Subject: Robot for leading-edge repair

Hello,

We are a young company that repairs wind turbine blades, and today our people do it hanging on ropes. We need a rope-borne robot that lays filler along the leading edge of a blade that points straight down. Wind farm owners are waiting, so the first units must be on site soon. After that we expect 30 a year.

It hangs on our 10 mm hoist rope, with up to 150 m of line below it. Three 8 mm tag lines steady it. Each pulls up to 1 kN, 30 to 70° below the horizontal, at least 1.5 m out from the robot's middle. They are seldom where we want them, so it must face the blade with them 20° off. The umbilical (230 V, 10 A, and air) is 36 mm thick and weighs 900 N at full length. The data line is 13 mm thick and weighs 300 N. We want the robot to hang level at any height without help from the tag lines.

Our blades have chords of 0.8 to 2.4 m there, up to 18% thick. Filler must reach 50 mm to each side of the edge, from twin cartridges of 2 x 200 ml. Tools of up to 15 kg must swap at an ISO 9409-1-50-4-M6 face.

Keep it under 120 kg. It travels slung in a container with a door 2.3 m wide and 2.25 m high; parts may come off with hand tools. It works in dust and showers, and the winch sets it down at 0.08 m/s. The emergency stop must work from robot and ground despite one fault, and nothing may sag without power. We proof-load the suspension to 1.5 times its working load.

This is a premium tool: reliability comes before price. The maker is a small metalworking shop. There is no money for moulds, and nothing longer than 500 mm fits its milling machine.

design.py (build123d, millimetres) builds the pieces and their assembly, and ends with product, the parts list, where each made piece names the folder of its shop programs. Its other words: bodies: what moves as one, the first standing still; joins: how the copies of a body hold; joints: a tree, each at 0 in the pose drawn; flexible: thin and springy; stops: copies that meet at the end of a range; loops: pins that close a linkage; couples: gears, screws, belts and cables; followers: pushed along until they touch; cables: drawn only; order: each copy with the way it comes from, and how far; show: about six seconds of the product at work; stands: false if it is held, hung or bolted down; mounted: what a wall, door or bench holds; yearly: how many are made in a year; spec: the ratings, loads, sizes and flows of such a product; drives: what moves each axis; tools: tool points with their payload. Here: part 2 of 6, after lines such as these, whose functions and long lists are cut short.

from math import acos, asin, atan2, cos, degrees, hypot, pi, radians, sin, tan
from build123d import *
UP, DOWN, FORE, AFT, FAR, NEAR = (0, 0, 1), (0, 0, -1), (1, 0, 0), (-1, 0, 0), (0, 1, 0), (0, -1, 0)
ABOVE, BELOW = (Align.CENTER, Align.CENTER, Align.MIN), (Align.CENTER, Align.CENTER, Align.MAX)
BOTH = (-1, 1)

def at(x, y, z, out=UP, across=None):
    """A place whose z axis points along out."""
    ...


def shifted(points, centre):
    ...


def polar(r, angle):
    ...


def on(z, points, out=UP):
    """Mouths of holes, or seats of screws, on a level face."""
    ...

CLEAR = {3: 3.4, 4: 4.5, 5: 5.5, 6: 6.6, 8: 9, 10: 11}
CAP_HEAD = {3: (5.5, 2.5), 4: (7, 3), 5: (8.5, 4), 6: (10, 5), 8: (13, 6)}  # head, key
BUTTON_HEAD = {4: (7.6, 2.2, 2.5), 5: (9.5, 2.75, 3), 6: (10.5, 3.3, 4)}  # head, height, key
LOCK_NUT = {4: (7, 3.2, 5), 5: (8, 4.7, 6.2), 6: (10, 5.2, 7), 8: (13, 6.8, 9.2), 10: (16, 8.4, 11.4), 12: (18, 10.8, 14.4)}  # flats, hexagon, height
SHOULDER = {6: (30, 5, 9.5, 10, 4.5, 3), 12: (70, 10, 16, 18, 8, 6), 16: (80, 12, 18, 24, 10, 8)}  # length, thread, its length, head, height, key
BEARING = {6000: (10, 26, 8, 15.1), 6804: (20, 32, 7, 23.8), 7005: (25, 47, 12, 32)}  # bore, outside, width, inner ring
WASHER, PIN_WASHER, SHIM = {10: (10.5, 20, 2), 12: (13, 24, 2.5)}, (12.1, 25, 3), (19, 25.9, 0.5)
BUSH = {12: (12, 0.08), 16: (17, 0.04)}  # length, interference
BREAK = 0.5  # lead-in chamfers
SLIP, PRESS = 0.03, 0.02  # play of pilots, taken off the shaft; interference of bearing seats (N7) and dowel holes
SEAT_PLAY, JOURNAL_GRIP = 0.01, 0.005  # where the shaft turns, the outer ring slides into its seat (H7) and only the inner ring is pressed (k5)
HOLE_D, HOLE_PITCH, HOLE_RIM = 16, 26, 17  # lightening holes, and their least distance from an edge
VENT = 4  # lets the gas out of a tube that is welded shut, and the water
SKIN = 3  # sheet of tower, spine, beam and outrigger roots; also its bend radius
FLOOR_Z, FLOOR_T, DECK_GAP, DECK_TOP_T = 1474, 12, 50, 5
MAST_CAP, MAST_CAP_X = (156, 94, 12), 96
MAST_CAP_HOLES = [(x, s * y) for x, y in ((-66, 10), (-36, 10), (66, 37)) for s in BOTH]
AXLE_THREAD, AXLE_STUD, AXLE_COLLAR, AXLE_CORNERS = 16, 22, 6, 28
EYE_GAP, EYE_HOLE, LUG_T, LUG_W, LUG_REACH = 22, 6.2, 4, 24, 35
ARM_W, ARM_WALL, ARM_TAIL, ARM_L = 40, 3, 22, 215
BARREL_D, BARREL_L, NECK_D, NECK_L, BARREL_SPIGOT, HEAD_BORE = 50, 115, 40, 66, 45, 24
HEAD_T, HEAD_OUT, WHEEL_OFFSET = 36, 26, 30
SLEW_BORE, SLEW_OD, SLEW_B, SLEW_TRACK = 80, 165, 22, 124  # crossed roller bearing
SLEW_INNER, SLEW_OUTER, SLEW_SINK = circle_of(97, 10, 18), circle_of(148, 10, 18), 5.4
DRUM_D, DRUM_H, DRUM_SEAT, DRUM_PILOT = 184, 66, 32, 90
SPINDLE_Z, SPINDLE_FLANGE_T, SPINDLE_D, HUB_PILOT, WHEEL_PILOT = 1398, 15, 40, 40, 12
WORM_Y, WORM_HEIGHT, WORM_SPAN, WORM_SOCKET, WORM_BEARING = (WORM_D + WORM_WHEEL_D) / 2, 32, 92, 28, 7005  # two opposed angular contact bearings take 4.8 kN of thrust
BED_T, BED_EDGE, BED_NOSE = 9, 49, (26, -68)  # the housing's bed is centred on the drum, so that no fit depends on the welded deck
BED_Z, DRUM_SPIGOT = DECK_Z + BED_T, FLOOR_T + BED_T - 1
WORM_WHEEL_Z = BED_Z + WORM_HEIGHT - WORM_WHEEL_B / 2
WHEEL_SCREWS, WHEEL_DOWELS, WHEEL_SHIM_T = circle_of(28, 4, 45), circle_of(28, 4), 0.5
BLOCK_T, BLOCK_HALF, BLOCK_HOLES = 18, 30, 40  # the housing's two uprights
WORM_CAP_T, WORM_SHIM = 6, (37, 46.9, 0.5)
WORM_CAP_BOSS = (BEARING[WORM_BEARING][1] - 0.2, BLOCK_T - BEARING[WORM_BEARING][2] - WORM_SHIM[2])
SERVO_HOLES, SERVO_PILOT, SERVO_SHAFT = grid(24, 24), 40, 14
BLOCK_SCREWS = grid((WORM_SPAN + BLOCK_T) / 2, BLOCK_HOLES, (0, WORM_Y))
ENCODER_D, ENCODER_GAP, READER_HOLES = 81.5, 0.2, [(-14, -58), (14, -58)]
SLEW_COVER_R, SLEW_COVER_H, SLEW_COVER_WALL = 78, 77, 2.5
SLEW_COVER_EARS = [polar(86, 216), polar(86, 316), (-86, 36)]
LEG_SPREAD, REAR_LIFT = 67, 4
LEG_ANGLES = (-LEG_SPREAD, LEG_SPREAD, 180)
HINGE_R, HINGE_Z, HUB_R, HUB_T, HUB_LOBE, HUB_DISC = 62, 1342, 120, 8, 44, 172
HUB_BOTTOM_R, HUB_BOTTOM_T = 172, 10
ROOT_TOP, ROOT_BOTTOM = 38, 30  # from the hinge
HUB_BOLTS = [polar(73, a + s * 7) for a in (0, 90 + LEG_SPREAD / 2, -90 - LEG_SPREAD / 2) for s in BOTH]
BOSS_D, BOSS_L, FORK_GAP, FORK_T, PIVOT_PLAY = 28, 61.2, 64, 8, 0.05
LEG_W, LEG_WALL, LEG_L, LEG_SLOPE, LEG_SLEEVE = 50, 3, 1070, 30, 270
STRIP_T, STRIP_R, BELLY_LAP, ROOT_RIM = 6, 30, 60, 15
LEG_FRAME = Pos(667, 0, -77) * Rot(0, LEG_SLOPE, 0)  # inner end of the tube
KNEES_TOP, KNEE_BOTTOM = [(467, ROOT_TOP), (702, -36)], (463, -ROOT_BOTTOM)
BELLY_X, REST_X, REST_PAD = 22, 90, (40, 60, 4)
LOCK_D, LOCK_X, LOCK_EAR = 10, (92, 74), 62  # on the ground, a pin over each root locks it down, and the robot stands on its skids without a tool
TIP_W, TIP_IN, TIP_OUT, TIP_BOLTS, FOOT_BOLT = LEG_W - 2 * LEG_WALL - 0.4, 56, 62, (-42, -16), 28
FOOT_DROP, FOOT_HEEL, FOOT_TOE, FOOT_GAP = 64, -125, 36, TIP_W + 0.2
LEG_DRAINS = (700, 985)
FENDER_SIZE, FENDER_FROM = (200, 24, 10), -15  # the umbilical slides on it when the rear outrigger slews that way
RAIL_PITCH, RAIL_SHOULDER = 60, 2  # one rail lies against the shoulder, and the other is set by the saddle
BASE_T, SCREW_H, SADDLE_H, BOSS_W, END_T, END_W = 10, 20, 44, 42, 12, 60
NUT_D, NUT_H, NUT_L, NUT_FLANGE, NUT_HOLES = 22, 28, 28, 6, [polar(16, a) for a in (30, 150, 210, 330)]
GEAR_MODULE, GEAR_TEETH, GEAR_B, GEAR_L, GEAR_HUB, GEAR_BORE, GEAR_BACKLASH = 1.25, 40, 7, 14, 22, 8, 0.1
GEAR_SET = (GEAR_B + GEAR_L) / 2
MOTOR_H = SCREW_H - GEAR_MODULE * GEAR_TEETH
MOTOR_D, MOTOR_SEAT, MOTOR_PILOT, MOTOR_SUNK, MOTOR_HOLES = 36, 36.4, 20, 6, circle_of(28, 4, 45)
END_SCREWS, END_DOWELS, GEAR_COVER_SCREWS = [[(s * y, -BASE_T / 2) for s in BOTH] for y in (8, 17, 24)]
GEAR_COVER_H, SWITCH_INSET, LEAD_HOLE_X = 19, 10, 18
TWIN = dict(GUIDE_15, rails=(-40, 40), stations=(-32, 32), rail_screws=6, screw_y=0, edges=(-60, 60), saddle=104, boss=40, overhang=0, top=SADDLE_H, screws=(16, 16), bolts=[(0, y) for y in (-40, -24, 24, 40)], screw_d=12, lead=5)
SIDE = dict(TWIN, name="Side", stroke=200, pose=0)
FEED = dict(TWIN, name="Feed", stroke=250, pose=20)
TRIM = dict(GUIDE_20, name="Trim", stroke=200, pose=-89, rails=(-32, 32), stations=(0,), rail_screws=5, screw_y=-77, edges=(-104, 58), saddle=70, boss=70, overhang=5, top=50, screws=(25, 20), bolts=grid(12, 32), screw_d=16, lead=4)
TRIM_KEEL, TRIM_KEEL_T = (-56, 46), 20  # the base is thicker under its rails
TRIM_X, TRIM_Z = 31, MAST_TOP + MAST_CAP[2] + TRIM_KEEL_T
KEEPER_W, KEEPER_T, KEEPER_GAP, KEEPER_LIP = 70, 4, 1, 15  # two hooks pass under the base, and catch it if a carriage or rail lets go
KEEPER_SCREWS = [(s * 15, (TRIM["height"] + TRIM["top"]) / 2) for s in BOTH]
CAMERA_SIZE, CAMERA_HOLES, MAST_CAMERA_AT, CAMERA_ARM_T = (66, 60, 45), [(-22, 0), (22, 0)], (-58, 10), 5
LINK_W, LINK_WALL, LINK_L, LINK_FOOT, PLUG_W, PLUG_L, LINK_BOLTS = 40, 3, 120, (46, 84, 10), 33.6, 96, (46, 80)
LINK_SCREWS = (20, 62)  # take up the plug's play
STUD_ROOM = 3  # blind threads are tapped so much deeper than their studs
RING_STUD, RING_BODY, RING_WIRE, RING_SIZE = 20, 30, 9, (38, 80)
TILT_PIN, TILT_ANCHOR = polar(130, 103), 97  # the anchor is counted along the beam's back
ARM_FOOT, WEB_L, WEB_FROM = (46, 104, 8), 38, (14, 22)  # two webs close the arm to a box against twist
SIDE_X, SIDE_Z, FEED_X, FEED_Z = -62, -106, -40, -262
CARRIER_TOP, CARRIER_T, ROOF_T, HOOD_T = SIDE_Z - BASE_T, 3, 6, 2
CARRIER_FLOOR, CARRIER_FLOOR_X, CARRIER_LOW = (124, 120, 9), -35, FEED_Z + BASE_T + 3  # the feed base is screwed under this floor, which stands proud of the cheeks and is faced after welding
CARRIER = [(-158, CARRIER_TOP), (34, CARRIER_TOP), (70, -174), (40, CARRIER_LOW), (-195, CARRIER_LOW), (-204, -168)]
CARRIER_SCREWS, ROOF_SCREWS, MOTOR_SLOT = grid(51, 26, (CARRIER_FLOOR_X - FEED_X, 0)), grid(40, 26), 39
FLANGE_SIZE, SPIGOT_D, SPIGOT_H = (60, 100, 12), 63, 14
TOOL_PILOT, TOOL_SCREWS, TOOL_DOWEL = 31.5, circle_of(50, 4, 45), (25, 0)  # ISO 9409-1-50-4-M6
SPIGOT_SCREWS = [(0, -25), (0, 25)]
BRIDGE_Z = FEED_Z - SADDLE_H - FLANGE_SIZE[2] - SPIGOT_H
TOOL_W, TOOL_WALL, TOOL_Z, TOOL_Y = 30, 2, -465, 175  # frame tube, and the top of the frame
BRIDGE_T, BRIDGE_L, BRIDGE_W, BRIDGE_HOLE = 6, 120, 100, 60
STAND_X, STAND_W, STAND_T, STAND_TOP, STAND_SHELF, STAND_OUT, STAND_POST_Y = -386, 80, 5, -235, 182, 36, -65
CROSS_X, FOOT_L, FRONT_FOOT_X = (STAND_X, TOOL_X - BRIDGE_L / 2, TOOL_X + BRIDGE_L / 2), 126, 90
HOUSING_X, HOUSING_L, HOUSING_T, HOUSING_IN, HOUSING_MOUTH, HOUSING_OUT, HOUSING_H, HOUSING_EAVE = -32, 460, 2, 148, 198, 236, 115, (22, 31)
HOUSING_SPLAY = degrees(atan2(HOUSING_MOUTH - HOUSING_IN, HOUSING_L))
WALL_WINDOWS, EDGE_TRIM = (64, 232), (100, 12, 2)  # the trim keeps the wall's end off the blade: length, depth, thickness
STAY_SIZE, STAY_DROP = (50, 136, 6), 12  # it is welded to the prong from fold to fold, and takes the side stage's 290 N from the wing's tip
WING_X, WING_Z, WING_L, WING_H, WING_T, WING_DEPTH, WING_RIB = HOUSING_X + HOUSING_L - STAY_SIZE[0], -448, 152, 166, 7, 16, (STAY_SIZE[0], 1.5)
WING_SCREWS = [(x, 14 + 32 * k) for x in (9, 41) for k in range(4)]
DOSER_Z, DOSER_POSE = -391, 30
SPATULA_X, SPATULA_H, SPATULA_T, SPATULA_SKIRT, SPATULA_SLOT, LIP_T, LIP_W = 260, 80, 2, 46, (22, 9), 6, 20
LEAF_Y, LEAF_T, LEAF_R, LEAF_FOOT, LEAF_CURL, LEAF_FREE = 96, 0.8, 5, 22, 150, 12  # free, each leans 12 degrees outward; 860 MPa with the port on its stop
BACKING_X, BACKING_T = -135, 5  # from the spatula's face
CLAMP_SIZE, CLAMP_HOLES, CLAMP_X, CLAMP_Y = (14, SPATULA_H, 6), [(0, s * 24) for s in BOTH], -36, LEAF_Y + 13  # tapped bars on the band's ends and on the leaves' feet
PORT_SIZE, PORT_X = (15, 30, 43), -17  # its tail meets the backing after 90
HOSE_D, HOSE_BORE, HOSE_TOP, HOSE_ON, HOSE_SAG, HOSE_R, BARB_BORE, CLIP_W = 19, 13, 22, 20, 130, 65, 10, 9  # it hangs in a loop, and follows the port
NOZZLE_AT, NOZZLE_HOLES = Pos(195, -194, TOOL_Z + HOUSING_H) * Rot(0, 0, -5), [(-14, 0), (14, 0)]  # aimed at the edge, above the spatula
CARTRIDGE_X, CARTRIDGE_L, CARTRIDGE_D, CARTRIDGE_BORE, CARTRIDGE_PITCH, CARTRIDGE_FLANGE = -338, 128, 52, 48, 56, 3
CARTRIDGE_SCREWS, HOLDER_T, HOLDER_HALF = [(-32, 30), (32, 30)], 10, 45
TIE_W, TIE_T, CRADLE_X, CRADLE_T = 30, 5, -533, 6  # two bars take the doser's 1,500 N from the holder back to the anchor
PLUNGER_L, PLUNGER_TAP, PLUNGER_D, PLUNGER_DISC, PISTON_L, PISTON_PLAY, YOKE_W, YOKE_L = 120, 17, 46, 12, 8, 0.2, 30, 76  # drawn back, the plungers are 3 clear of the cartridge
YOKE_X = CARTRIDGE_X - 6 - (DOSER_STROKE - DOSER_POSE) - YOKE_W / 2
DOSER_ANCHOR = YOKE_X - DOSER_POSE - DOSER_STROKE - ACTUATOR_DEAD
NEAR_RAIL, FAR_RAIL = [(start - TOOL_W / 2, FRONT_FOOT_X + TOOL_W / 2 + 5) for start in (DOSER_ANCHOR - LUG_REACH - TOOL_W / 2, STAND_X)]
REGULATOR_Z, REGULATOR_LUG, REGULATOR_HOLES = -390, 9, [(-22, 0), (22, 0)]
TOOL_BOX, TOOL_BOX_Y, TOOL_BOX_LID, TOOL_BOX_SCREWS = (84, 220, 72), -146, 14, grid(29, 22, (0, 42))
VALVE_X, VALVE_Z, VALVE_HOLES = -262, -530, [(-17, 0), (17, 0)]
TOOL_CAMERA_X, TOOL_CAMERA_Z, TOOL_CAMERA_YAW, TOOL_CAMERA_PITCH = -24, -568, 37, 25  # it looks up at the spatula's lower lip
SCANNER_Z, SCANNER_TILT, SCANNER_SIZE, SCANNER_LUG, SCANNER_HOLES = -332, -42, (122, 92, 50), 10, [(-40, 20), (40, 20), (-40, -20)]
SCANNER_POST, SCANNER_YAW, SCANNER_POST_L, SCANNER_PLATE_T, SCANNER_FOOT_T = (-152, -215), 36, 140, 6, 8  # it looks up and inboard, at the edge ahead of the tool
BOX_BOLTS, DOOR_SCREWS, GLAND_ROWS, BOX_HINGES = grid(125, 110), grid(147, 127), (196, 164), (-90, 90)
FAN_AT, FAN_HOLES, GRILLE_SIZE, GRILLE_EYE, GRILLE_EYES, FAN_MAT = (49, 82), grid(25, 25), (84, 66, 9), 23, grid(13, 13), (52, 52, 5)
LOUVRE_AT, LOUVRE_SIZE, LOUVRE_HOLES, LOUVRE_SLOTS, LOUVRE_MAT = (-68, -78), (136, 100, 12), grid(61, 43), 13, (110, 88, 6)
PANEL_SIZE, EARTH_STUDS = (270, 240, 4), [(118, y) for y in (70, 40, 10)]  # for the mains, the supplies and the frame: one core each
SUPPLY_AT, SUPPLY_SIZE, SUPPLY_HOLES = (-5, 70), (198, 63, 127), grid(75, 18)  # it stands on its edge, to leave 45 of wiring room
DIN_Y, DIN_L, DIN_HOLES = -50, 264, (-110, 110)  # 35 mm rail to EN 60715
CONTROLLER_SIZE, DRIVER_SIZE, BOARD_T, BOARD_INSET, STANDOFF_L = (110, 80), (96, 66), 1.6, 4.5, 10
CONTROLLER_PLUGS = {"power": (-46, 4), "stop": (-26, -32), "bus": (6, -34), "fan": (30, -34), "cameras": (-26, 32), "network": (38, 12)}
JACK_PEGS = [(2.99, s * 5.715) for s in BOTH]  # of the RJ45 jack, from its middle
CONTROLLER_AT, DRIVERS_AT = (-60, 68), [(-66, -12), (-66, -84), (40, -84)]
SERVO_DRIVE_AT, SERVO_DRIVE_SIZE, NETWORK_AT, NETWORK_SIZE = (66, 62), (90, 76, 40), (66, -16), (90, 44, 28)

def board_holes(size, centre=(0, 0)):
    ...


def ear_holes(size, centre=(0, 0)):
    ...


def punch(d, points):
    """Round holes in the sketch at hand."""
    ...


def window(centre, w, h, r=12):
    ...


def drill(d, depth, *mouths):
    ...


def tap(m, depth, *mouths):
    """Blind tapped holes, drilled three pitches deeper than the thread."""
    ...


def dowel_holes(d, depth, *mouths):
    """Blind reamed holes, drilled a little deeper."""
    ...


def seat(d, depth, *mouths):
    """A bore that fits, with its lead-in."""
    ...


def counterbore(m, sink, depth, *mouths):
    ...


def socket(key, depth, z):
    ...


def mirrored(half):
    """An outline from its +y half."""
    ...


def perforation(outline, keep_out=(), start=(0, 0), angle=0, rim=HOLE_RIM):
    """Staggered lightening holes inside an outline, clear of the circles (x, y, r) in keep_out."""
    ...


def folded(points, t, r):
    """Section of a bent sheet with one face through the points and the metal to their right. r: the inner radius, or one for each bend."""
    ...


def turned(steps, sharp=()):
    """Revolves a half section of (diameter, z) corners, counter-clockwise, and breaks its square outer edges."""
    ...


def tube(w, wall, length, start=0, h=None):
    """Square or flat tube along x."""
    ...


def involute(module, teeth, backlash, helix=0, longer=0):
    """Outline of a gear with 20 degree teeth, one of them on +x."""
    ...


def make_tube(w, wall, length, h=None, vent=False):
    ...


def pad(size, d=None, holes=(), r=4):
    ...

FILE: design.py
def make_arm_head():
    """The barrel runs along z, the wheel lies toward +x and the buffer toward -x."""
    with BuildPart() as head:
        with BuildSketch() as face:
            Rectangle(HEAD_OUT, ARM_W, align=(Align.MAX, Align.CENTER))
            Rectangle(WHEEL_OFFSET + 16, ARM_W, align=(Align.MIN, Align.CENTER))
            fillet(face.vertices().group_by(Axis.X)[-1], 16)
            fillet(face.vertices().group_by(Axis.X)[0], 3)
        extrude(amount=HEAD_T)
        seat(HEAD_BORE, HEAD_T, at(0, 0, 0, DOWN))
        drill(AXLE_THREAD, HEAD_T, at(WHEEL_OFFSET, 0, HEAD_T))
        drill(CLEAR[6], ARM_W, at(0, ARM_W / 2, HEAD_T / 2, FAR))
        tap(5, 9, at(-HEAD_OUT, 0, HEAD_T / 2, AFT))
    return head.part


# ---------------------------------------------------------------- slewing drive

def make_slew_drum():
    pilot = DRUM_PILOT - SLIP
    with BuildPart() as drum:
        turned([(SLEW_OD, -DRUM_H), (DRUM_D - 6, -DRUM_H), (DRUM_D - 6, -DRUM_SEAT - 8), (DRUM_D, -DRUM_SEAT - 5), (DRUM_D, 0), (pilot, 0), (pilot, DRUM_SPIGOT), (DRUM_PILOT - 12, DRUM_SPIGOT),
                (DRUM_PILOT - 12, -6), (SLEW_TRACK + 10, -6), (SLEW_TRACK + 10, -DRUM_SEAT), (SLEW_OD, -DRUM_SEAT)], sharp=(8,))
        drill(CLEAR[5], DRUM_SEAT, *on(0, SLEW_OUTER))
    return drum.part


RING_SEAT = FLOOR_Z - DRUM_SEAT - SLEW_B - SPINDLE_Z
SPINDLE_TOP = WORM_WHEEL_Z - WHEEL_SHIM_T - SPINDLE_Z


def make_slew_spindle():
    flange, shoulder = SLEW_OD - 1, BED_Z - SPINDLE_Z
    with BuildPart() as spindle:
        turned([(0, -5), (HUB_PILOT - 0.1, -5), (HUB_PILOT - 0.1, 0), (flange, 0), (flange, SPINDLE_FLANGE_T), (SLEW_TRACK - 12, SPINDLE_FLANGE_T), (SLEW_TRACK - 12, RING_SEAT),
                (SLEW_BORE - 0.01, RING_SEAT), (SLEW_BORE - 0.01, RING_SEAT + 8), (SPINDLE_D + 8, RING_SEAT + 8), (SPINDLE_D + 8, shoulder), (SPINDLE_D - 0.02, shoulder),
                (SPINDLE_D - 0.02, SPINDLE_TOP), (WHEEL_PILOT - SLIP, SPINDLE_TOP), (WHEEL_PILOT - SLIP, SPINDLE_TOP + 6), (0, SPINDLE_TOP + 6)])
        counterbore(5, 6, RING_SEAT, *on(0, SLEW_INNER, DOWN))
        drill(8, SPINDLE_FLANGE_T, *on(0, HUB_BOLTS, DOWN))
        tap(6, 12, *on(SPINDLE_TOP, WHEEL_SCREWS))
        drill(6 - PRESS, 11, *on(SPINDLE_TOP, WHEEL_DOWELS))
        drill(5.8, 13, *on(SPINDLE_TOP, WHEEL_DOWELS))
    return spindle.part


def make_wheel_shim():
    """It is picked, from 0.1 to 1, to bring the wheel's throat level with the worm."""
    with BuildPart() as shim:
        with BuildSketch():
            Circle(SPINDLE_D / 2)
            punch(WHEEL_PILOT + 1, [(0, 0)])
            punch(CLEAR[6], WHEEL_SCREWS + WHEEL_DOWELS)
        extrude(amount=WHEEL_SHIM_T)
    return shim.part


def make_worm_housing():
    """Its origin lies on the slewing axis. Both bearing seats are bored in line from +x, and the key for the servo's screws passes through the cap's threads."""
    _, od, b, _ = BEARING[WORM_BEARING]
    end = WORM_SPAN / 2 + BLOCK_T
    half = [BED_NOSE, (end, -10), (end, WORM_Y + BED_EDGE)]
    rear, front = [at(s * end, WORM_Y, BED_T + WORM_HEIGHT, (s, 0, 0)) for s in BOTH]
    with BuildPart() as housing:
        with BuildSketch() as plan:
            Polygon(*half, *[(-x, y) for x, y in reversed(half)], align=None)
            fillet(plan.vertices(), 8)
        extrude(amount=BED_T)
        with Locations(*[(s * (end - BLOCK_T / 2), WORM_Y, BED_T) for s in BOTH]):
            Box(BLOCK_T, 2 * BLOCK_HALF, WORM_HEIGHT + BLOCK_HALF, align=ABOVE)
        seat(DRUM_PILOT, BED_T, at(0, 0, 0, DOWN))
        seat(od + SEAT_PLAY, BLOCK_T + WORM_SPAN + b, front)
        seat(SERVO_PILOT, BLOCK_T, rear)
        drill(6, BLOCK_T, *[front * hole for hole in on(0, SERVO_HOLES)])
        drill(CLEAR[4], BLOCK_T, *[rear * hole for hole in on(0, SERVO_HOLES)])
        drill(CLEAR[8], BED_T, *on(BED_T, BLOCK_SCREWS))
        drill(3, BED_T, *on(BED_T, READER_HOLES))
    return housing.part


def make_worm_cap():
    """Its boss points to -z, and bears on the front bearing's outer ring through the shim."""
    d, reach = WORM_CAP_BOSS
    with BuildPart() as cap:
        add(pad((2 * BLOCK_HALF, 2 * BLOCK_HALF, WORM_CAP_T), CLEAR[6], SERVO_HOLES))
        Cylinder(d / 2, reach, align=BELOW)
        drill(WORM_SHIM[0] + 2, 3, at(0, 0, -reach, DOWN))
    return cap.part


def make_slew_cover():
    with BuildPart() as cover:
        for inset, mode in ((0, Mode.ADD), (SLEW_COVER_WALL, Mode.SUBTRACT)):
            with BuildSketch():
                Circle(SLEW_COVER_R - inset)
                with Locations((0, (WORM_Y + BED_EDGE + 5) / 2)):
                    Rectangle(2 * (SLEW_COVER_R - inset), WORM_Y + BED_EDGE + 5 - 2 * inset)
            extrude(amount=SLEW_COVER_H - inset, mode=mode)
            if not inset:
                fillet(cover.edges().group_by(Axis.Z)[-1], SLEW_COVER_WALL)
                with BuildSketch():
                    with Locations(*SLEW_COVER_EARS):
                        Circle(10)
                    punch(CLEAR[4], SLEW_COVER_EARS)
                extrude(amount=4)
        with Locations((-SLEW_COVER_R, WORM_Y, 0)):
            Box(12, 2 * BLOCK_HALF + 1, BED_T + WORM_HEIGHT + BLOCK_HALF + 0.5, align=ABOVE, mode=Mode.SUBTRACT)  # round the servo
        with Locations((0, -SLEW_COVER_R, 0)):
            Box(9, 12, BED_T + 10, align=ABOVE, mode=Mode.SUBTRACT)  # the encoder's lead
    return cover.part


# ---------------------------------------------------------------- hub and outriggers

def hub_plate(disc, reach, t, bolts=()):
    with BuildPart() as plate:
        with BuildSketch():
            Circle(disc / 2)
            for angle in LEG_ANGLES:
                with Locations(Rot(0, 0, angle) * Pos(reach / 2, 0)):
                    RectangleRounded(reach, 2 * HUB_LOBE, 4)
                if not bolts:
                    punch(44, [polar(HINGE_R + 26, angle)])  # lightens and drains it
            punch(HUB_PILOT + 0.1, [(0, 0)])
            if bolts:
                punch(CLEAR[8], bolts)
        extrude(amount=t)
    return plate.part


def make_hub_top():
    return hub_plate(HUB_DISC, HUB_R, HUB_T, HUB_BOLTS)


def make_hub_bottom():
    return hub_plate(2 * HUB_LOBE + 26, HUB_BOTTOM_R, HUB_BOTTOM_T)


HUB_ROOF, HUB_FLOOR = SPINDLE_Z - HUB_T - HINGE_Z, -ROOT_BOTTOM - REST_PAD[2]
STOP_ARM = HUB_R - HINGE_R
LEG_LIFT = degrees(acos(ROOT_TOP / hypot(STOP_ARM, HUB_ROOF)) - atan2(STOP_ARM, HUB_ROOF))  # until the root meets the hub's top


def make_hub_cheek():
    toe = HUB_BOTTOM_R - HINGE_R - 4
    locks = [(x, x * tan(radians(lift)) + (ROOT_TOP + LOCK_D / 2 + 0.5) / cos(radians(lift))) for x, lift in zip(LOCK_X, (0, REAR_LIFT))]
    with BuildPart() as cheek:
        with BuildSketch() as face:
            Polygon((-30, HUB_FLOOR), (toe, HUB_FLOOR), (toe, LOCK_EAR), (STOP_ARM + 2, LOCK_EAR), (STOP_ARM + 2, HUB_ROOF), (-30, HUB_ROOF), align=None)
            fillet(face.vertices().group_by(Axis.Y)[-1], 10)
            punch(16 + PIVOT_PLAY, [(0, 0)])
            punch(LOCK_D + 0.3, locks)
            punch(HOLE_D, [(34, 22), (62, -6), (62, 22), (88, 8)])
        extrude(amount=FORK_T)
    return cheek.part


def on_leg(along, up):
    """A point beside the outrigger's tube, in the plane of its root."""
    p = (LEG_FRAME * Pos(along, 0, up)).position
    return p.X, p.Z


ROOT_BACK = [(-10, ROOT_TOP), *KNEES_TOP, on_leg(LEG_SLEEVE, LEG_W / 2 + STRIP_T)]
ROOT_BELLY = [*[on_leg(along, -LEG_W / 2 - STRIP_T) for along in (BELLY_LAP, -10)], KNEE_BOTTOM, (BELLY_X, -ROOT_BOTTOM)]  # it laps under the tube


def make_root_side():
    outline = [*ROOT_BACK, on_leg(LEG_SLEEVE, -LEG_W / 2 + 6), on_leg(BELLY_LAP + 50, -LEG_W / 2 + 6), *ROOT_BELLY, (0, -27), (-25, -12), (-25, 24)]
    knee = ROOT_BACK[2][0] - 12
    with BuildPart() as side:
        with BuildSketch():
            Polygon(*outline, align=None)
            punch(BOSS_D + 0.2, [(0, 0)])
            level = [p for p in perforation(outline, [(0, 0, REST_X + 25)], (0, -7), 0, ROOT_RIM) if p[0] < KNEES_TOP[0][0] - HOLE_D]
            bent = [p for p in perforation(outline, (), (KNEES_TOP[0][0] + 14, 11), -18, ROOT_RIM) if KNEES_TOP[0][0] + HOLE_D < p[0] < knee]
            sloped = [p for p in perforation(outline, [(*p, 6) for p in bent], on_leg(20, 19), -LEG_SLOPE, ROOT_RIM) if p[0] > knee]
            punch(HOLE_D, level + bent + sloped)
        extrude(amount=SKIN)
    return side.part


def strip(points, t, width, r=None):
    with BuildPart() as piece:
        extrude(folded(points, t, r or 2 * t), width / 2, both=True)
    return piece.part


def make_root_back():
    return strip(ROOT_BACK, STRIP_T, LEG_W, STRIP_R)


def make_root_belly():
    return strip(ROOT_BELLY, STRIP_T, LEG_W, STRIP_R)


def make_rest_pad():
    return pad(REST_PAD)


WEDGE_H = REST_X * tan(radians(REAR_LIFT)) - ROOT_BOTTOM / cos(radians(REAR_LIFT)) - HUB_FLOOR  # in its middle


def make_rest_wedge():
    """The rear outrigger rests higher."""
    length, width, _ = REST_PAD
    rise = length / 2 * tan(radians(REAR_LIFT))
    with BuildPart() as wedge:
        with BuildSketch(Plane.XZ):
            Polygon((-length / 2, 0), (length / 2, 0), (length / 2, WEDGE_H + rise), (-length / 2, WEDGE_H - rise), align=None)
        extrude(amount=width / 2, both=True)
    return wedge.part


def make_leg_tube():
    with BuildPart() as leg:
        tube(LEG_W, LEG_WALL, LEG_L)
        drill(CLEAR[6], LEG_W, *[at(LEG_L + x, -LEG_W / 2, 0, NEAR) for x in TIP_BOLTS])
        drill(VENT + 1, LEG_WALL, *[at(x, 0, LEG_W / 2) for x in LEG_DRAINS])
    return leg.part


def make_leg_tip():
    with BuildPart() as tip:
        with BuildSketch(Plane.YZ.offset(-TIP_IN)):
            Rectangle(TIP_W, TIP_W)
        extrude(amount=TIP_IN + TIP_OUT)
        drill(25, TIP_IN, at(-TIP_IN, 0, 0, AFT))  # lightens it
        drill(CLEAR[6], TIP_W, *[at(x, -TIP_W / 2, 0, NEAR) for x in TIP_BOLTS])
        drill(CLEAR[8], TIP_W, at(FOOT_BOLT, -TIP_W / 2, 0, NEAR))
        tap(12, RING_STUD + STUD_ROOM, at(TIP_OUT, 0, 0, FORE))
    return tip.part


def make_foot_sole():
    """A skid that keeps the tag line's ring off the ground."""
    with BuildPart() as sole:
        with BuildSketch():
            with Locations(((FOOT_HEEL + FOOT_TOE) / 2, 0)):
                RectangleRounded(FOOT_TOE - FOOT_HEEL + 8, FOOT_GAP + 4 * SKIN, 4)
        extrude(amount=SKIN)
    return sole.part


def make_foot_cheek():
    with BuildPart() as cheek:
        with BuildSketch() as side:
            Polygon((FOOT_HEEL, SKIN), (FOOT_TOE, SKIN), (FOOT_TOE, 24), (16, FOOT_DROP + 15), (-16, FOOT_DROP + 15), (-34, 42), (FOOT_HEEL, 20), align=None)
            fillet(side.vertices().filter_by_position(Axis.Y, 10, 2 * FOOT_DROP), 6)
            punch(CLEAR[8], [(0, FOOT_DROP)])
            punch(HOLE_D, [(-44, 22), (-16, 26), (12, 26)])
        extrude(amount=SKIN)
    return cheek.part


# ---------------------------------------------------------------- screw stages

def span(stage):
    return stage["stroke"] + stage["length"] + 2 * stage["stations"][-1]


def rail_holes(stage):
    return [RAIL_PITCH * (k - (stage["rail_screws"] - 1) / 2) for k in range(stage["rail_screws"])]


def switch_spots(stage):
    """The nut's boss covers a switch at each end of the stroke."""
    return [((stage["boss"] - stage["saddle"]) / 2 + s * ((stage["stroke"] + stage["boss"]) / 2 - SWITCH_INSET), stage["screw_y"]) for s in BOTH]


def end_holes(stage, points):
    return [at(s * span(stage) / 2, stage["screw_y"] + y, z, (s, 0, 0)) for y, z in points for s in BOTH]


def shoulder_y(stage):
    return stage["rails"][1] + stage["size"] / 2


def stage_base(stage, holes=(), keel=None):
    """The rails' seat is z = 0. holes: (d, points) through the plate."""
    (y0, y1), shoulder = stage["edges"], shoulder_y(stage)
    under = [(keel[0], -BASE_T), (keel[0], -TRIM_KEEL_T), (keel[1], -TRIM_KEEL_T), (keel[1], -BASE_T)] if keel else []
    with BuildPart() as base:
        with BuildSketch(Plane.YZ):
            Polygon((y0, -BASE_T), *under, (y1, -BASE_T), (y1, RAIL_SHOULDER), (shoulder, RAIL_SHOULDER), (shoulder, 0), (y0, 0), align=None)
        extrude(amount=span(stage) / 2, both=True)
        for d, points in [(stage["m"], [(x, y) for x in rail_holes(stage) for y in stage["rails"]]), (3, switch_spots(stage)), (HOLE_D, [(LEAD_HOLE_X, stage["screw_y"])]), *holes]:
            drill(d, TRIM_KEEL_T, *on(0, points))
        tap(5, 12, *end_holes(stage, END_SCREWS))
        dowel_holes(4 - PRESS, 8, *end_holes(stage, END_DOWELS))
    return base.part


def make_trim_base():
    return stage_base(TRIM, [(8, [(TRIM_X - MAST_CAP_X - x, y) for x, y in MAST_CAP_HOLES])], keel=TRIM_KEEL)


def make_side_base():
    return stage_base(SIDE, [(CLEAR[5], ROOF_SCREWS), (36, [(-106, 0), (-62, 0), (118, 0)])])


def make_feed_base():
    return stage_base(FEED, [(CLEAR[5], CARRIER_SCREWS), (36, [(-130, 0), (-84, 0), (-20, 0), (142, 0)])])


def saddle_edges(stage):
    return [edge + s * stage["overhang"] for s, edge in zip(BOTH, stage["edges"])]


def carriage_screws(stage):
    return [(station + x, rail + y) for station in stage["stations"] for rail in stage["rails"] for x, y in stage["holes"]]


def screw_seat(stage):
    """Height of the carriage screws' heads: they end 1 short of their threads' floor."""
    return stage["height"] - stage["deep"] + 1 + stage["screws"][1]


def saddle(stage):
    """Lies across its stage: x is the stage's y, y is its z, and the screw runs along z."""
    (y0, y1), screw_y, low, top, length = saddle_edges(stage), stage["screw_y"], stage["height"], stage["top"], stage["saddle"]
    with BuildPart() as piece:
        with BuildSketch():
            Polygon((y0, low), (y1, low), (y1, top), (y0, top), align=None)
        extrude(amount=length / 2, both=True)
        with Locations((screw_y, SCREW_H, -length / 2)):
            Box(BOSS_W, NUT_H, stage["boss"], align=ABOVE)
        mouth = at(screw_y, SCREW_H, -length / 2, DOWN)
        seat(NUT_D, length if stage is TRIM else NUT_L + 1, mouth)
        drill(stage["screw_d"] + 2, stage["boss"], mouth)
        tap(4, 10, *[at(screw_y + y, SCREW_H + z, -length / 2, DOWN) for y, z in NUT_HOLES])
        counterbore(stage["m"], top - screw_seat(stage), top - low, *[at(y, top, x, FAR) for x, y in carriage_screws(stage)])
    return piece.part


def make_saddle():
    with BuildPart() as piece:
        add(saddle(TWIN))
        tap(6, 10, *[at(y, SADDLE_H, x, FAR) for x, y in TWIN["bolts"]])
    return piece.part


def make_slider():
    with BuildPart() as piece:
        add(saddle(TRIM))
        drill(8, TRIM["top"] - TRIM["height"], *[at(y, TRIM["top"], x, FAR) for x, y in TRIM["bolts"]])
        tap(6, 15, *[at(edge, z, x, (s, 0, 0)) for s, edge in zip(BOTH, saddle_edges(TRIM)) for x, z in KEEPER_SCREWS])
    return piece.part


def make_keeper():
    """Its leg lies on x = 0 with y as the stage's z, and its lip points to -x."""
    lip = -BASE_T - KEEPER_GAP
    with BuildPart() as keeper:
        extrude(folded([(-KEEPER_LIP, lip), (0, lip), (0, TRIM["top"])], KEEPER_T, KEEPER_T), KEEPER_W / 2, both=True)
        drill(CLEAR[6], KEEPER_T, *[at(KEEPER_T, z, x, FORE) for x, z in KEEPER_SCREWS])
    return keeper.part


def make_camera_arm():
    x, z = MAST_CAMERA_AT
    with BuildPart() as arm:
        with BuildSketch() as face:
            Polygon((x - 30, z - 7), (x + 30, z - 7), (-12, TRIM["height"] - 2), (26, TRIM["height"] - 2), (26, TRIM["top"]), (x - 30, TRIM["top"]), align=None)
            fillet(face.vertices(), 4)
            punch(CLEAR[6], KEEPER_SCREWS)
            punch(4, shifted(CAMERA_HOLES, MAST_CAMERA_AT))
        extrude(amount=CAMERA_ARM_T)
    return arm.part


def bearing_wall(shim=0, closed=False):
    """Seat of a stage's bearing, and the dowels and screws into the base."""
    _, od, b, _ = BEARING[6000]
    seat(od + SEAT_PLAY, b + 1 + shim, at(0, SCREW_H, 0, DOWN))
    drill(od - 4, END_T - 1.5 * closed, at(0, SCREW_H, 0, DOWN))
    drill(4 + PRESS, END_T, *on(END_T, END_DOWELS))
    counterbore(5, 5.5, END_T, *on(END_T, END_SCREWS))


def make_drive_block():
    with BuildPart() as block:
        with BuildSketch():
            with Locations((0, (SCREW_H + MOTOR_H) / 2)):
                SlotCenterToCenter(SCREW_H - MOTOR_H, END_W, rotation=90)
            punch(4, GEAR_COVER_SCREWS)
            punch(MOTOR_PILOT, [(0, MOTOR_H)])
        extrude(amount=END_T)
        bearing_wall()
        seat(MOTOR_SEAT, MOTOR_SUNK, at(0, MOTOR_H, 0, DOWN))
        counterbore(3, 3.2, END_T, *[at(x, MOTOR_H + y, END_T) for x, y in MOTOR_HOLES])
    return block.part


def make_end_block():
    with BuildPart() as block:
        with BuildSketch() as face:
            with Locations((0, -BASE_T - 3)):
                Rectangle(END_W, SCREW_H + BASE_T + 21, align=(Align.CENTER, Align.MIN))
            fillet(face.vertices().group_by(Axis.Y)[-1], 10)
            fillet(face.vertices().group_by(Axis.Y)[0], 3)
        extrude(amount=END_T)
        bearing_wall(SHIM[2], closed=True)
    return block.part


def gear_blank():
    d = GEAR_MODULE * (GEAR_TEETH + 2)
    with BuildPart() as blank:
        turned([(GEAR_BORE, 0), (d, 0), (d, GEAR_B), (GEAR_HUB, GEAR_B), (GEAR_HUB, GEAR_L), (GEAR_BORE, GEAR_L)], sharp=(1, 2, 5))
        drill(4, GEAR_HUB / 2, at(GEAR_HUB / 2, 0, GEAR_SET, FORE))
    return blank.part


def make_stage_gear():
    with BuildPart() as gear:
        extrude(involute(GEAR_MODULE, GEAR_TEETH, GEAR_BACKLASH), GEAR_B)
        Cylinder(GEAR_HUB / 2, GEAR_L, align=ABOVE)
        chamfer(gear.edges().group_by(Axis.Z)[-1], BREAK)
        seat(GEAR_BORE, GEAR_L, at(0, 0, 0, DOWN))
        drill(4, GEAR_HUB / 2, at(GEAR_HUB / 2, 0, GEAR_SET, FORE))
    return gear.part


def make_gear_cover():
    with BuildPart() as cover:
        with BuildSketch():
            with Locations((0, (SCREW_H + MOTOR_H) / 2)):
                SlotCenterToCenter(SCREW_H - MOTOR_H, END_W, rotation=90)
        extrude(amount=GEAR_COVER_H + 3)
        fillet(cover.edges().group_by(Axis.Z)[-1], 3)
        drill(END_W - 4, GEAR_COVER_H + 1, at(0, SCREW_H, 0, DOWN), at(0, MOTOR_H, 0, DOWN))
        counterbore(4, 4, GEAR_COVER_H + 3, *on(GEAR_COVER_H + 3, GEAR_COVER_SCREWS))
    return cover.part


# ---------------------------------------------------------------- lifting link

def make_link_foot():
    return pad(LINK_FOOT, CLEAR[8], TRIM["bolts"], 5)


def make_link_tube():
    with BuildPart() as link:
        tube(LINK_W, LINK_WALL, LINK_L)
        drill(CLEAR[8], LINK_W, *[at(LINK_L - x, 0, LINK_W / 2) for x in LINK_BOLTS])
        drill(CLEAR[5], LINK_WALL, *[at(LINK_L - x, LINK_W / 2, 0, FAR) for x in LINK_SCREWS])
        drill(VENT, LINK_WALL, at(8, 0, LINK_W / 2))
    return link.part


def make_link_plug():
    with BuildPart() as plug:
        with BuildSketch(Plane.YZ):
            Rectangle(PLUG_W, PLUG_W)
        extrude(amount=-PLUG_L)
        drill(CLEAR[8], PLUG_W, *[at(-x, 0, PLUG_W / 2) for x in LINK_BOLTS])
        tap(5, 6, *[at(-x, PLUG_W / 2, 0, FAR) for x in LINK_SCREWS])
        tap(12, RING_STUD + STUD_ROOM, at(0, 0, 0, FORE))
    return plug.part


# ---------------------------------------------------------------- tool arm

ARM_FOOT_Z = SIDE_Z + SADDLE_H
ARM_FRONT, ARM_REAR = [[(SIDE_X + x, ARM_FOOT_Z + ARM_FOOT[2]), knee] for x, knee in ((44, (30, -14)), (-30, (-40, 0)))]  # edges of a cheek, from the foot up


def make_tool_arm_cheek():
    x, z = TILT_PIN
    low = ARM_FOOT_Z + ARM_FOOT[2]
    with BuildPart() as cheek:
        with BuildSketch() as face:
            Polygon(*ARM_FRONT, (x + 10, z + 12), (x - 13, z + 12), *reversed(ARM_REAR), align=None)
            fillet(face.vertices().filter_by_position(Axis.Y, low + 1, z + 20), 10)
            punch(BOSS_D + 0.2, [(0, 0)])
            punch(EYE_HOLE, [TILT_PIN])
            punch(HOLE_D, [(x * share - 2, z * share) for share in (0.36, 0.6)])
        extrude(amount=LUG_T)
    return cheek.part


def make_tool_arm_web():
    return pad((WEB_L, EYE_GAP, LUG_T), r=1)


def make_tool_arm_foot():
    return pad(ARM_FOOT, CLEAR[6], SIDE["bolts"], 5)


def make_carrier_cheek():
    with BuildPart() as cheek:
        with BuildSketch() as face:
            Polygon(*CARRIER, align=None)
            fillet(face.vertices(), 10)
            with Locations((SIDE_X, CARRIER_TOP)):
                SlotOverall(2 * (CARRIER_TOP - SIDE_Z - MOTOR_H) + MOTOR_SLOT, MOTOR_SLOT, rotation=90, mode=Mode.SUBTRACT)
        extrude(amount=CARRIER_T)
    return cheek.part


def make_carrier_roof():
    x0, x1, half = CARRIER[0][0] + 6, CARRIER[1][0] - 6, FEED["edges"][1]
    with BuildPart() as roof:
        with BuildSketch():
            Polygon(*mirrored([(x0, half), (x1, half)]), align=None)
            with Locations((SIDE_X, -half)):
                SlotOverall(2 * (half + LEAD_HOLE_X + 14), MOTOR_SLOT, rotation=90, mode=Mode.SUBTRACT)
            punch(5, [(SIDE_X - y, x) for x, y in ROOF_SCREWS])
        extrude(amount=ROOF_T)
    return roof.part

def make_carrier_floor():
    length, width, t = CARRIER_FLOOR
    with BuildPart() as floor:
        with BuildSketch():
            with Locations((CARRIER_FLOOR_X, 0)):
                Rectangle(length, width)
            window((CARRIER_FLOOR_X, 0), length - 48, width - 40)
            punch(5, shifted(CARRIER_SCREWS, (FEED_X, 0)))
        extrude(amount=t)
    return floor.part


def make_front_hood():
    return strip([(CARRIER[1][0] - 4, CARRIER_TOP - 3), (CARRIER[2][0] - 6, CARRIER[2][1]), (CARRIER[3][0], CARRIER_LOW + 7)], HOOD_T, 2 * FEED["edges"][1])


def make_rear_hood():
    return strip([(CARRIER[5][0] + 8, -198), (CARRIER[5][0] + 5, CARRIER[5][1]), (CARRIER[0][0] + 4, CARRIER_TOP - 3)], HOOD_T, 2 * FEED["edges"][1])


def make_tool_flange():
    """The tool meets its top."""
    length, width, t = FLANGE_SIZE
    with BuildPart() as flange:
        with BuildSketch():
            RectangleRounded(length, width, 8)
            punch(6, TOOL_SCREWS)
            punch(6 + PRESS, [TOOL_DOWEL])
        extrude(amount=t)
        seat(TOOL_PILOT, 6, at(0, 0, t))
        counterbore(6, 6, t, *on(t, FEED["bolts"]))
    return flange.part


# ---------------------------------------------------------------- filler tool

def make_tool_spigot():
    pilot = TOOL_PILOT - SLIP
    with BuildPart() as spigot:
        turned([(20, -4), (pilot, -4), (pilot, 0), (SPIGOT_D, 0), (SPIGOT_D, SPIGOT_H), (pilot, SPIGOT_H), (pilot, SPIGOT_H + 5), (20, SPIGOT_H + 5)], sharp=(0, 7))
        drill(CLEAR[6], SPIGOT_H, *on(SPIGOT_H, TOOL_SCREWS))
        drill(5, SPIGOT_H, *on(SPIGOT_H, SPIGOT_SCREWS))
        drill(6 - PRESS, 10, at(*TOOL_DOWEL, SPIGOT_H))
        drill(5.8, SPIGOT_H, at(*TOOL_DOWEL, SPIGOT_H))
    return spigot.part


def make_near_rail():
    return make_tube(TOOL_W, TOOL_WALL, NEAR_RAIL[1] - NEAR_RAIL[0])


def make_far_rail():
    return make_tube(TOOL_W, TOOL_WALL, FAR_RAIL[1] - FAR_RAIL[0])


def make_cross_tube():
    return make_tube(TOOL_W, TOOL_WALL, 2 * TOOL_Y - TOOL_W, vent=True)


def make_tool_leg():
    return make_tube(TOOL_W, TOOL_WALL, FOOT_L)


def make_box_post():
    return make_tube(TOOL_W, TOOL_WALL, STAND_TOP - STAND_T - TOOL_Z, vent=True)


def make_scanner_post():
    return make_tube(TOOL_W, TOOL_WALL, SCANNER_POST_L)


def make_tool_bridge():
    """Its top is y = 0."""
    x, h = (BRIDGE_L + BRIDGE_T) / 2, BRIDGE_Z - TOOL_Z
    with BuildPart() as bridge:
        extrude(folded([(-x, -h), (-x, 0), (x, 0), (x, -h)], BRIDGE_T, 1.5 * BRIDGE_T), BRIDGE_W / 2, both=True)
        drill(BRIDGE_HOLE, 2 * x, at(x, DOSER_Z - BRIDGE_Z - 12, 0, FORE))
        for d, points in ((TOOL_PILOT + 0.2, [(0, 0)]), (CLEAR[6], TOOL_SCREWS), (CLEAR[5], SPIGOT_SCREWS)):
            drill(d, BRIDGE_T, *[at(u, 0, v, FAR) for u, v in points])
    return bridge.part


def housing(side):
    """One prong of the tool; it runs along z, its outer wall lies toward side * x, and its flanges narrow toward the mouth."""
    w, t, (run, rise) = HOUSING_OUT - HOUSING_IN, HOUSING_T, HOUSING_EAVE
    points = [(0, HOUSING_H), (side * (w - run), HOUSING_H), (side * w, HOUSING_H - rise), (side * w, 0), (0, 0)]
    with BuildPart() as prong:
        extrude(folded(points[::side], t, t), HOUSING_L)
        with BuildSketch(Plane.XZ):
            Polygon((0, 0), (side * (HOUSING_MOUTH - HOUSING_IN), HOUSING_L), (0, HOUSING_L), align=None)
        extrude(amount=HOUSING_H + 1, both=True, mode=Mode.SUBTRACT)
        if side < 0:
            drill(CLEAR[4], t, *[at(HOUSING_IN + p.Y, HOUSING_H, p.X - HOUSING_X, FAR) for p in [(NOZZLE_AT * Pos(hole)).position for hole in NOZZLE_HOLES]])
    return prong.part


def make_near_housing():
    return housing(-1)


def make_far_housing():
    return housing(1)


def make_housing_wall():
    with BuildPart() as wall:
        with BuildSketch():
            Rectangle(HOUSING_L, HOUSING_H, align=(Align.MIN, Align.MIN))
            for x in WALL_WINDOWS:
                window((x, HOUSING_H / 2), 92, HOUSING_H - 44)
        extrude(amount=SKIN)
    return wall.part


def make_far_wing():
    """A hood that wipes the blade's flank; its inside lies on y = 0 and it curls toward -y."""
    with BuildPart() as wing:
        for inset, mode in ((0, Mode.ADD), (WING_T, Mode.SUBTRACT)):
            with BuildPart(mode=mode):
                with BuildSketch():
                    with BuildLine():
                        Polyline((WING_L - inset * 2, -WING_DEPTH), (0, -WING_DEPTH), (0, WING_T - inset), (60, WING_T - inset))
                        TangentArc((60, WING_T - inset), (WING_L - inset * 2, -WING_DEPTH), tangent=FORE)
                    make_face()
                extrude(amount=WING_H)
                with BuildSketch(Plane.XZ) as side:
                    Polygon((0, 0), (WING_L, 0), (WING_L - 22 - inset, WING_H - 42 - inset / 2), (WING_L - 56 - inset / 2, WING_H - inset), (0, WING_H - inset), align=None)
                    fillet(side.vertices().filter_by_position(Axis.X, 1, WING_L - 1), 30 - inset)
                extrude(amount=WING_DEPTH + 1, both=True, mode=Mode.INTERSECT)
        with Locations((0, WING_T, 0)):
            Box(*WING_RIB, WING_H - 4, align=(Align.MIN, Align.MIN, Align.MIN))  # clamping rib
        drill(CLEAR[4], WING_T + WING_RIB[1], *[at(x, WING_T + WING_RIB[1], z, FAR) for x, z in WING_SCREWS])
    return wing.part


def make_near_wing():
    with BuildPart() as wing:
        add(mirror(make_far_wing(), Plane.XZ, mode=Mode.PRIVATE))
    return wing.part


def make_wing_stay():
    w, h, _ = STAY_SIZE
    return pad(STAY_SIZE, 4, shifted(WING_SCREWS, (-w / 2, STAY_DROP - h / 2)))


def make_spatula():
    """Its face lies on x = 0, and its ends are turned back over the leaves."""
    back = mirrored([(-SPATULA_SKIRT, LEAF_Y), (-SPATULA_T, LEAF_Y)])
    with BuildPart() as spatula:
        extrude(folded(back[::-1], SPATULA_T, LEAF_R + LEAF_T), SPATULA_H / 2, both=True)
        with BuildSketch(Plane.YZ):
            SlotOverall(*SPATULA_SLOT, rotation=90)
        extrude(amount=-SPATULA_T, mode=Mode.SUBTRACT)
        drill(CLEAR[4], 2 * (LEAF_Y + SPATULA_T), *[at(CLAMP_X, LEAF_Y + SPATULA_T, z, FAR) for _, z in CLAMP_HOLES])
    return spatula.part


def make_spatula_lip():
    return pad((2 * (LEAF_Y - 16), LIP_W, LIP_T), r=3)


def make_spatula_leaf():
    """The one at +y. Its tip is curled inward, so that the band runs over no edge."""
    r, foot = LEAF_R + LEAF_T, BACKING_X + LEAF_T
    tangent = r * tan(radians(LEAF_CURL / 2))
    apex = (tangent - r - SPATULA_T, LEAF_Y)
    with BuildPart() as leaf:
        extrude(folded([(foot, LEAF_Y + LEAF_FOOT), (foot, LEAF_Y), apex, *shifted([polar(tangent + 6, -LEAF_CURL)], apex)], LEAF_T, LEAF_R), SPATULA_H / 2, both=True)
        drill(CLEAR[4], LEAF_T, *[mouth for _, z in CLAMP_HOLES for mouth in (at(foot, CLAMP_Y, z, FORE), at(CLAMP_X, LEAF_Y, z, FAR))])
    return leaf.part


def make_spatula_clamp():
    return pad(CLAMP_SIZE, 4, CLAMP_HOLES, 3)


def make_spatula_backing():
    """It is slid into the fork until it meets both walls, and welded there."""
    half = HOUSING_IN + (SPATULA_X + BACKING_X - BACKING_T - HOUSING_X) * tan(radians(HOUSING_SPLAY)) - SKIN / cos(radians(HOUSING_SPLAY))
    return pad((2 * half, SPATULA_H, BACKING_T), CLEAR[4], [(s * CLAMP_Y, z) for s in BOTH for _, z in CLAMP_HOLES], 2)


def barb(place):
    """A hose's spigot, from place toward -z."""
    with Locations(place):
        Cylinder(HOSE_BORE / 2, HOSE_ON, align=BELOW)
    drill(BARB_BORE, HOSE_ON, place)


def make_filler_port():
    """Glued behind the band's slot, so that nothing stands proud of the wiping face."""
    w, h, depth = PORT_SIZE
    with BuildPart() as port:
        with BuildSketch(Plane.XZ):
            Polygon((-SPATULA_T, h / 2), (-SPATULA_T - depth, h / 2), (-SPATULA_T - depth, 0), (PORT_X - w / 2, -HOSE_TOP), (PORT_X + w / 2, -HOSE_TOP), (-SPATULA_T, -h / 2), align=None)
        extrude(amount=w / 2, both=True)
        barb(Pos(PORT_X, 0, -HOSE_TOP))
        drill(BARB_BORE, HOSE_TOP, at(PORT_X, 0, 0))
        with BuildSketch(Plane.YZ):
            SlotOverall(*SPATULA_SLOT, rotation=90)
        extrude(amount=PORT_X - BARB_BORE / 2 - 1, mode=Mode.SUBTRACT)
    return port.part


BARRELS = [(0, s * CARTRIDGE_PITCH / 2) for s in BOTH]


def doser_plate(half, top, t, slot=0, floor=0, screws=()):
    """Stands on the near rail, its origin on the doser's axis. A slot comes down from its top and ends round about floor."""
    foot = TOOL_Z - DOSER_Z
    side = [(TOOL_W / 2, foot), (half, foot + 20), (half, top)]
    with BuildPart() as plate:
        with BuildSketch() as face:
            Polygon(*side, *[(-x, y) for x, y in reversed(side)], align=None)
            if slot:
                with Locations((0, top)):
                    SlotCenterToCenter(2 * (top - floor), slot, rotation=90, mode=Mode.SUBTRACT)
            fillet(face.vertices().group_by(Axis.Y)[-1], 5)
            if screws:
                punch(4, screws)
        extrude(amount=t)
    return plate.part


def make_cartridge_holder():
    """The cartridge drops in from above."""
    return doser_plate(HOLDER_HALF, 58, HOLDER_T, CARTRIDGE_D + 0.6, -CARTRIDGE_PITCH / 2, CARTRIDGE_SCREWS)


def make_doser_anchor():
    return doser_plate(HOLDER_HALF, 24, HOLDER_T)


def make_doser_cradle():
    """Keeps the actuator in line when its plungers are out."""
    return doser_plate(HOLDER_HALF - TIE_T, 22, CRADLE_T, 33.4)


def make_doser_tie():
    with BuildPart() as tie:
        with BuildSketch():
            Polygon(*mirrored([(DOSER_ANCHOR - LUG_REACH, TIE_W / 2), (CARTRIDGE_X, TIE_W / 2)]), align=None)
            punch(HOLE_D, [(DOSER_ANCHOR, 0), (YOKE_X, 0)])  # the key reaches the pins
        extrude(amount=TIE_T)
    return tie.part


def make_doser_yoke():
    with BuildPart() as yoke:
        with BuildSketch():
            Rectangle(YOKE_W, YOKE_W)
        extrude(amount=YOKE_L / 2, both=True)
        drill(20.2, YOKE_W, at(YOKE_W / 2, 0, 0, FORE))
        drill(CLEAR[6], YOKE_W, *[at(YOKE_W / 2, 0, z, FORE) for _, z in BARRELS])
        drill(EYE_HOLE, YOKE_W, at(0, YOKE_W / 2, 0, FAR))
    return yoke.part


def make_plunger():
    """A plain disc, loose in the barrel, that pushes the cartridge's own piston."""
    neck = PLUNGER_L - PLUNGER_DISC
    with BuildPart() as plunger:
        turned([(0, 0), (16, 0), (16, neck), (PLUNGER_D, neck), (PLUNGER_D, PLUNGER_L), (0, PLUNGER_L)])
        tap(6, PLUNGER_TAP, at(0, 0, 0, DOWN))
    return plunger.part


RAIL_SIDE = -TOOL_Y - TOOL_W / 2
STAND_Y = RAIL_SIDE - STAND_OUT  # it stands off the rail, clear of the doser's tie


def make_box_stand():
    """Runs along z; its shelf's top is y = 0 and its outer face x = 0."""
    with BuildPart() as stand:
        low = TOOL_Z - TOOL_W + 6 - STAND_TOP
        extrude(folded([(STAND_OUT, low), (0, low), (0, 0), (STAND_SHELF, 0)], STAND_T, STAND_T + 1), STAND_W / 2, both=True)
        drill(5, STAND_T, *[at(0, REGULATOR_Z - STAND_TOP, x, AFT) for x, _ in REGULATOR_HOLES])
        drill(4, STAND_T, *[at(TOOL_BOX_Y + y - STAND_Y, 0, x, FAR) for x, y in TOOL_BOX_SCREWS])
    return stand.part


def hanging_plate(m, holes, top, below):
    """Hangs from the near rail."""
    with BuildPart() as plate:
        with BuildSketch():
            with Locations((0, (top - below) / 2)):
                RectangleRounded(60, top + below, 5)
            punch(m, holes)
        extrude(amount=STAND_T)
    return plate.part


def make_valve_plate():
    return hanging_plate(3, VALVE_HOLES, TOOL_Z - 6 - VALVE_Z, 10)


def make_camera_plate():
    return hanging_plate(4, [polar(x, TOOL_CAMERA_PITCH) for x, _ in CAMERA_HOLES], TOOL_Z - TOOL_W - TOOL_CAMERA_Z, 20)


def make_scanner_foot():
    with BuildPart() as foot:
        with BuildSketch() as plan:
            near = -TOOL_Y + TOOL_W / 2 - 4 - SCANNER_POST[1]
            Polygon((-26, -26), (26, -26), (40, near), (-40, near), align=None)
            fillet(plan.vertices(), 5)
            punch(HOLE_D, [(0, 0)])  # drains the post
        extrude(amount=SCANNER_FOOT_T)
    return foot.part


def make_scanner_plate():
    return pad((SCANNER_SIZE[0] - 16, SCANNER_SIZE[1] - 28, SCANNER_PLATE_T), 5, SCANNER_HOLES, 8)


# ---------------------------------------------------------------- inside the boxes

def panel(holes):
    with BuildPart() as piece:
        with BuildSketch():
            RectangleRounded(PANEL_SIZE[0], PANEL_SIZE[1], 4)
            punch(CLEAR[6], BOX_BOLTS)
            for d, points in holes:
                punch(d, points)
        extrude(amount=PANEL_SIZE[2])
    return piece.part


def make_power_panel():
    return panel([(CLEAR[4], shifted(SUPPLY_HOLES, SUPPLY_AT)), (4, [(x, DIN_Y) for x in DIN_HOLES]), (5, EARTH_STUDS)])


def make_control_panel():
    posts = board_holes(CONTROLLER_SIZE, CONTROLLER_AT) + [p for centre in DRIVERS_AT for p in board_holes(DRIVER_SIZE, centre)]
    return panel([(3, posts), (4, ear_holes(SERVO_DRIVE_SIZE, SERVO_DRIVE_AT) + ear_holes(NETWORK_SIZE, NETWORK_AT))])


def rain_slots(size, count, pitch):
    """Slots through a cover that fall outward, and shed the rain."""
    with BuildPart(mode=Mode.PRIVATE) as slots:
        with BuildSketch(Plane.YZ):
            with Locations(*[(pitch * (k - (count - 1) / 2), size[2] - 2.5) for k in range(count)]):
                Rectangle(0.35 * pitch, 12, rotation=45)
        extrude(amount=size[0] / 2, both=True)
    return slots.part


def make_fan_grille():
    w, h, t = GRILLE_SIZE
    with BuildPart(mode=Mode.PRIVATE) as eyes:
        with Locations(*GRILLE_EYES):
            Cylinder(GRILLE_EYE / 2, t, align=ABOVE)
        add(rain_slots(GRILLE_SIZE, 11, 5), mode=Mode.INTERSECT)
    with BuildPart() as grille:
        add(pad(GRILLE_SIZE, CLEAR[4], FAN_HOLES, 3))
        add(pad(FAN_MAT, r=13), mode=Mode.SUBTRACT)
        add(eyes.part, mode=Mode.SUBTRACT)
        drill(GRILLE_EYE, 1, *on(t, GRILLE_EYES))
    return grille.part


def make_louvre():
    w, h, t = LOUVRE_SIZE
    with BuildPart() as louvre:
        add(pad(LOUVRE_SIZE, r=5))
        chamfer(louvre.edges().group_by(Axis.Z)[-1], 1.5)
        add(pad(LOUVRE_MAT), mode=Mode.SUBTRACT)
        add(rain_slots((LOUVRE_MAT[0] - 8, h, t), LOUVRE_SLOTS, 6), mode=Mode.SUBTRACT)
        counterbore(4, 3, t, *on(t, LOUVRE_HOLES))
    return louvre.part


def board(size, pegs=()):
    with BuildPart() as piece:
        with BuildSketch():
            Rectangle(*size)
            punch(3.2, [*board_holes(size), *pegs])
        extrude(amount=BOARD_T)
    return piece.part


def make_controller_board():
    return board(CONTROLLER_SIZE, shifted(JACK_PEGS, CONTROLLER_PLUGS["network"]))


def make_driver_board():
    return board(DRIVER_SIZE)


# ---------------------------------------------------------------- standard parts

def make_cap_screw(m, length):
    head, key = CAP_HEAD[m]
    with BuildPart() as screw:
        Cylinder(head / 2, m, align=ABOVE)
        chamfer(screw.edges().group_by(Axis.Z)[-1], m / 10)
        Cylinder(m / 2, length, align=BELOW)
        socket(key, 0.55 * m, m)
    return screw.part


def make_button_screw(m, length):
    head, height, key = BUTTON_HEAD[m]
    with BuildPart() as screw:
        turned([(0, -length), (m, -length), (m, 0), (head, 0), (head, 0.15 * height), (0.9 * head, 0.4 * height), (0.52 * head, height), (0, height)], sharp=(1, 3))
        socket(key, 0.6 * height, height)
    return screw.part


def make_set_screw(m, length):
    with BuildPart() as screw:
        Cylinder(m / 2, length, align=BELOW)
        chamfer(screw.edges().group_by(Axis.Z)[0], 0.12 * m)
        socket(m / 2, 0.4 * length, 0)
    return screw.part


def make_shoulder_screw(d):
    length, m, thread, head, height, key = SHOULDER[d]
    with BuildPart() as screw:
        turned([(0, -length - thread), (m, -length - thread), (m, -length), (d - 0.02, -length), (d - 0.02, 0), (head, 0), (head, height), (0, height)], sharp=(3, 5))
        socket(key, 0.6 * height, height)
    return screw.part


def make_lock_nut(m):
    flats, hexagon, height = LOCK_NUT[m]
    with BuildPart() as nut:
        with BuildSketch():
            RegularPolygon(flats / 2, 6, major_radius=False)
        extrude(amount=hexagon)
        Cylinder(0.46 * flats, height, align=ABOVE)
        Hole(m / 2)
    return nut.part


def make_ring(bore, outside, height):
    with BuildPart() as ring:
        Cylinder(outside / 2, height, align=ABOVE)
        Hole(bore / 2)
    return ring.part


def ball_row(d, b):
    """The balls are drawn as one ridge on the inner ring, in the outer one's raceway."""
    return [(d, b / 4), (d + b / 2, b / 2), (d, 3 * b / 4)]


def make_bearing_outer(size):
    _, od, b, ring = BEARING[size]
    with BuildPart() as outer:
        turned([(ring + 0.2, 0), (od, 0), (od, b), (ring + 0.2, b), *ball_row(ring + 0.2, b)[::-1]], sharp=range(7))
    return outer.part


def make_bearing_inner(size):
    bore, _, b, ring = BEARING[size]
    with BuildPart() as inner:
        turned([(bore, 0), (ring, 0), *ball_row(ring, b), (ring, b), (bore, b)], sharp=range(7))
    return inner.part


def make_bush(d):
    length, tight = BUSH[d]
    with BuildPart() as bush:
        turned([(d + 0.04, 1 - length), (d + 2 + tight, 1 - length), (d + 2 + tight, 0), (d + 8, 0), (d + 8, 1), (d + 0.04, 1)])
    return bush.part


def make_dowel(d, length):
    with BuildPart() as dowel:
        turned([(0, 0), (d, 0), (d, length), (0, length)])
    return dowel.part


def make_tube_plug(w, wall, head=5):
    """Its ribs are drawn as the tube presses them."""
    with BuildPart() as plug:
        Box(w, w, head, align=ABOVE)
        chamfer(plug.edges().group_by(Axis.Z)[-1], 1.5)
        Box(w - 2 * wall, w - 2 * wall, 13, align=BELOW)
        Box(w - 2 * wall - 4, w - 2 * wall - 4, 13, align=BELOW, mode=Mode.SUBTRACT)
    return plug.part


def make_buffer():
    with BuildPart() as buffer:
        Cylinder(19, 14, align=ABOVE)
        fillet(buffer.edges().group_by(Axis.Z)[-1], 4)
        counterbore(5, 9, 14, at(0, 0, 14))
    return buffer.part


def make_fender():
    length, width, height = FENDER_SIZE
    with BuildPart() as fender:
        Box(length, width, height, align=(Align.MIN, Align.MAX, Align.MIN))
        fillet(fender.edges().filter_by(Axis.X).group_by(Axis.Z)[-1], height - 1)
    return fender.part


def make_standoff():
    with BuildPart() as standoff:
        with BuildSketch():
            RegularPolygon(2.75, 6, major_radius=False)
        extrude(amount=STANDOFF_L)
        Cylinder(1.5, 5, align=BELOW)
        drill(3, 6, at(0, 0, STANDOFF_L))
    return standoff.part
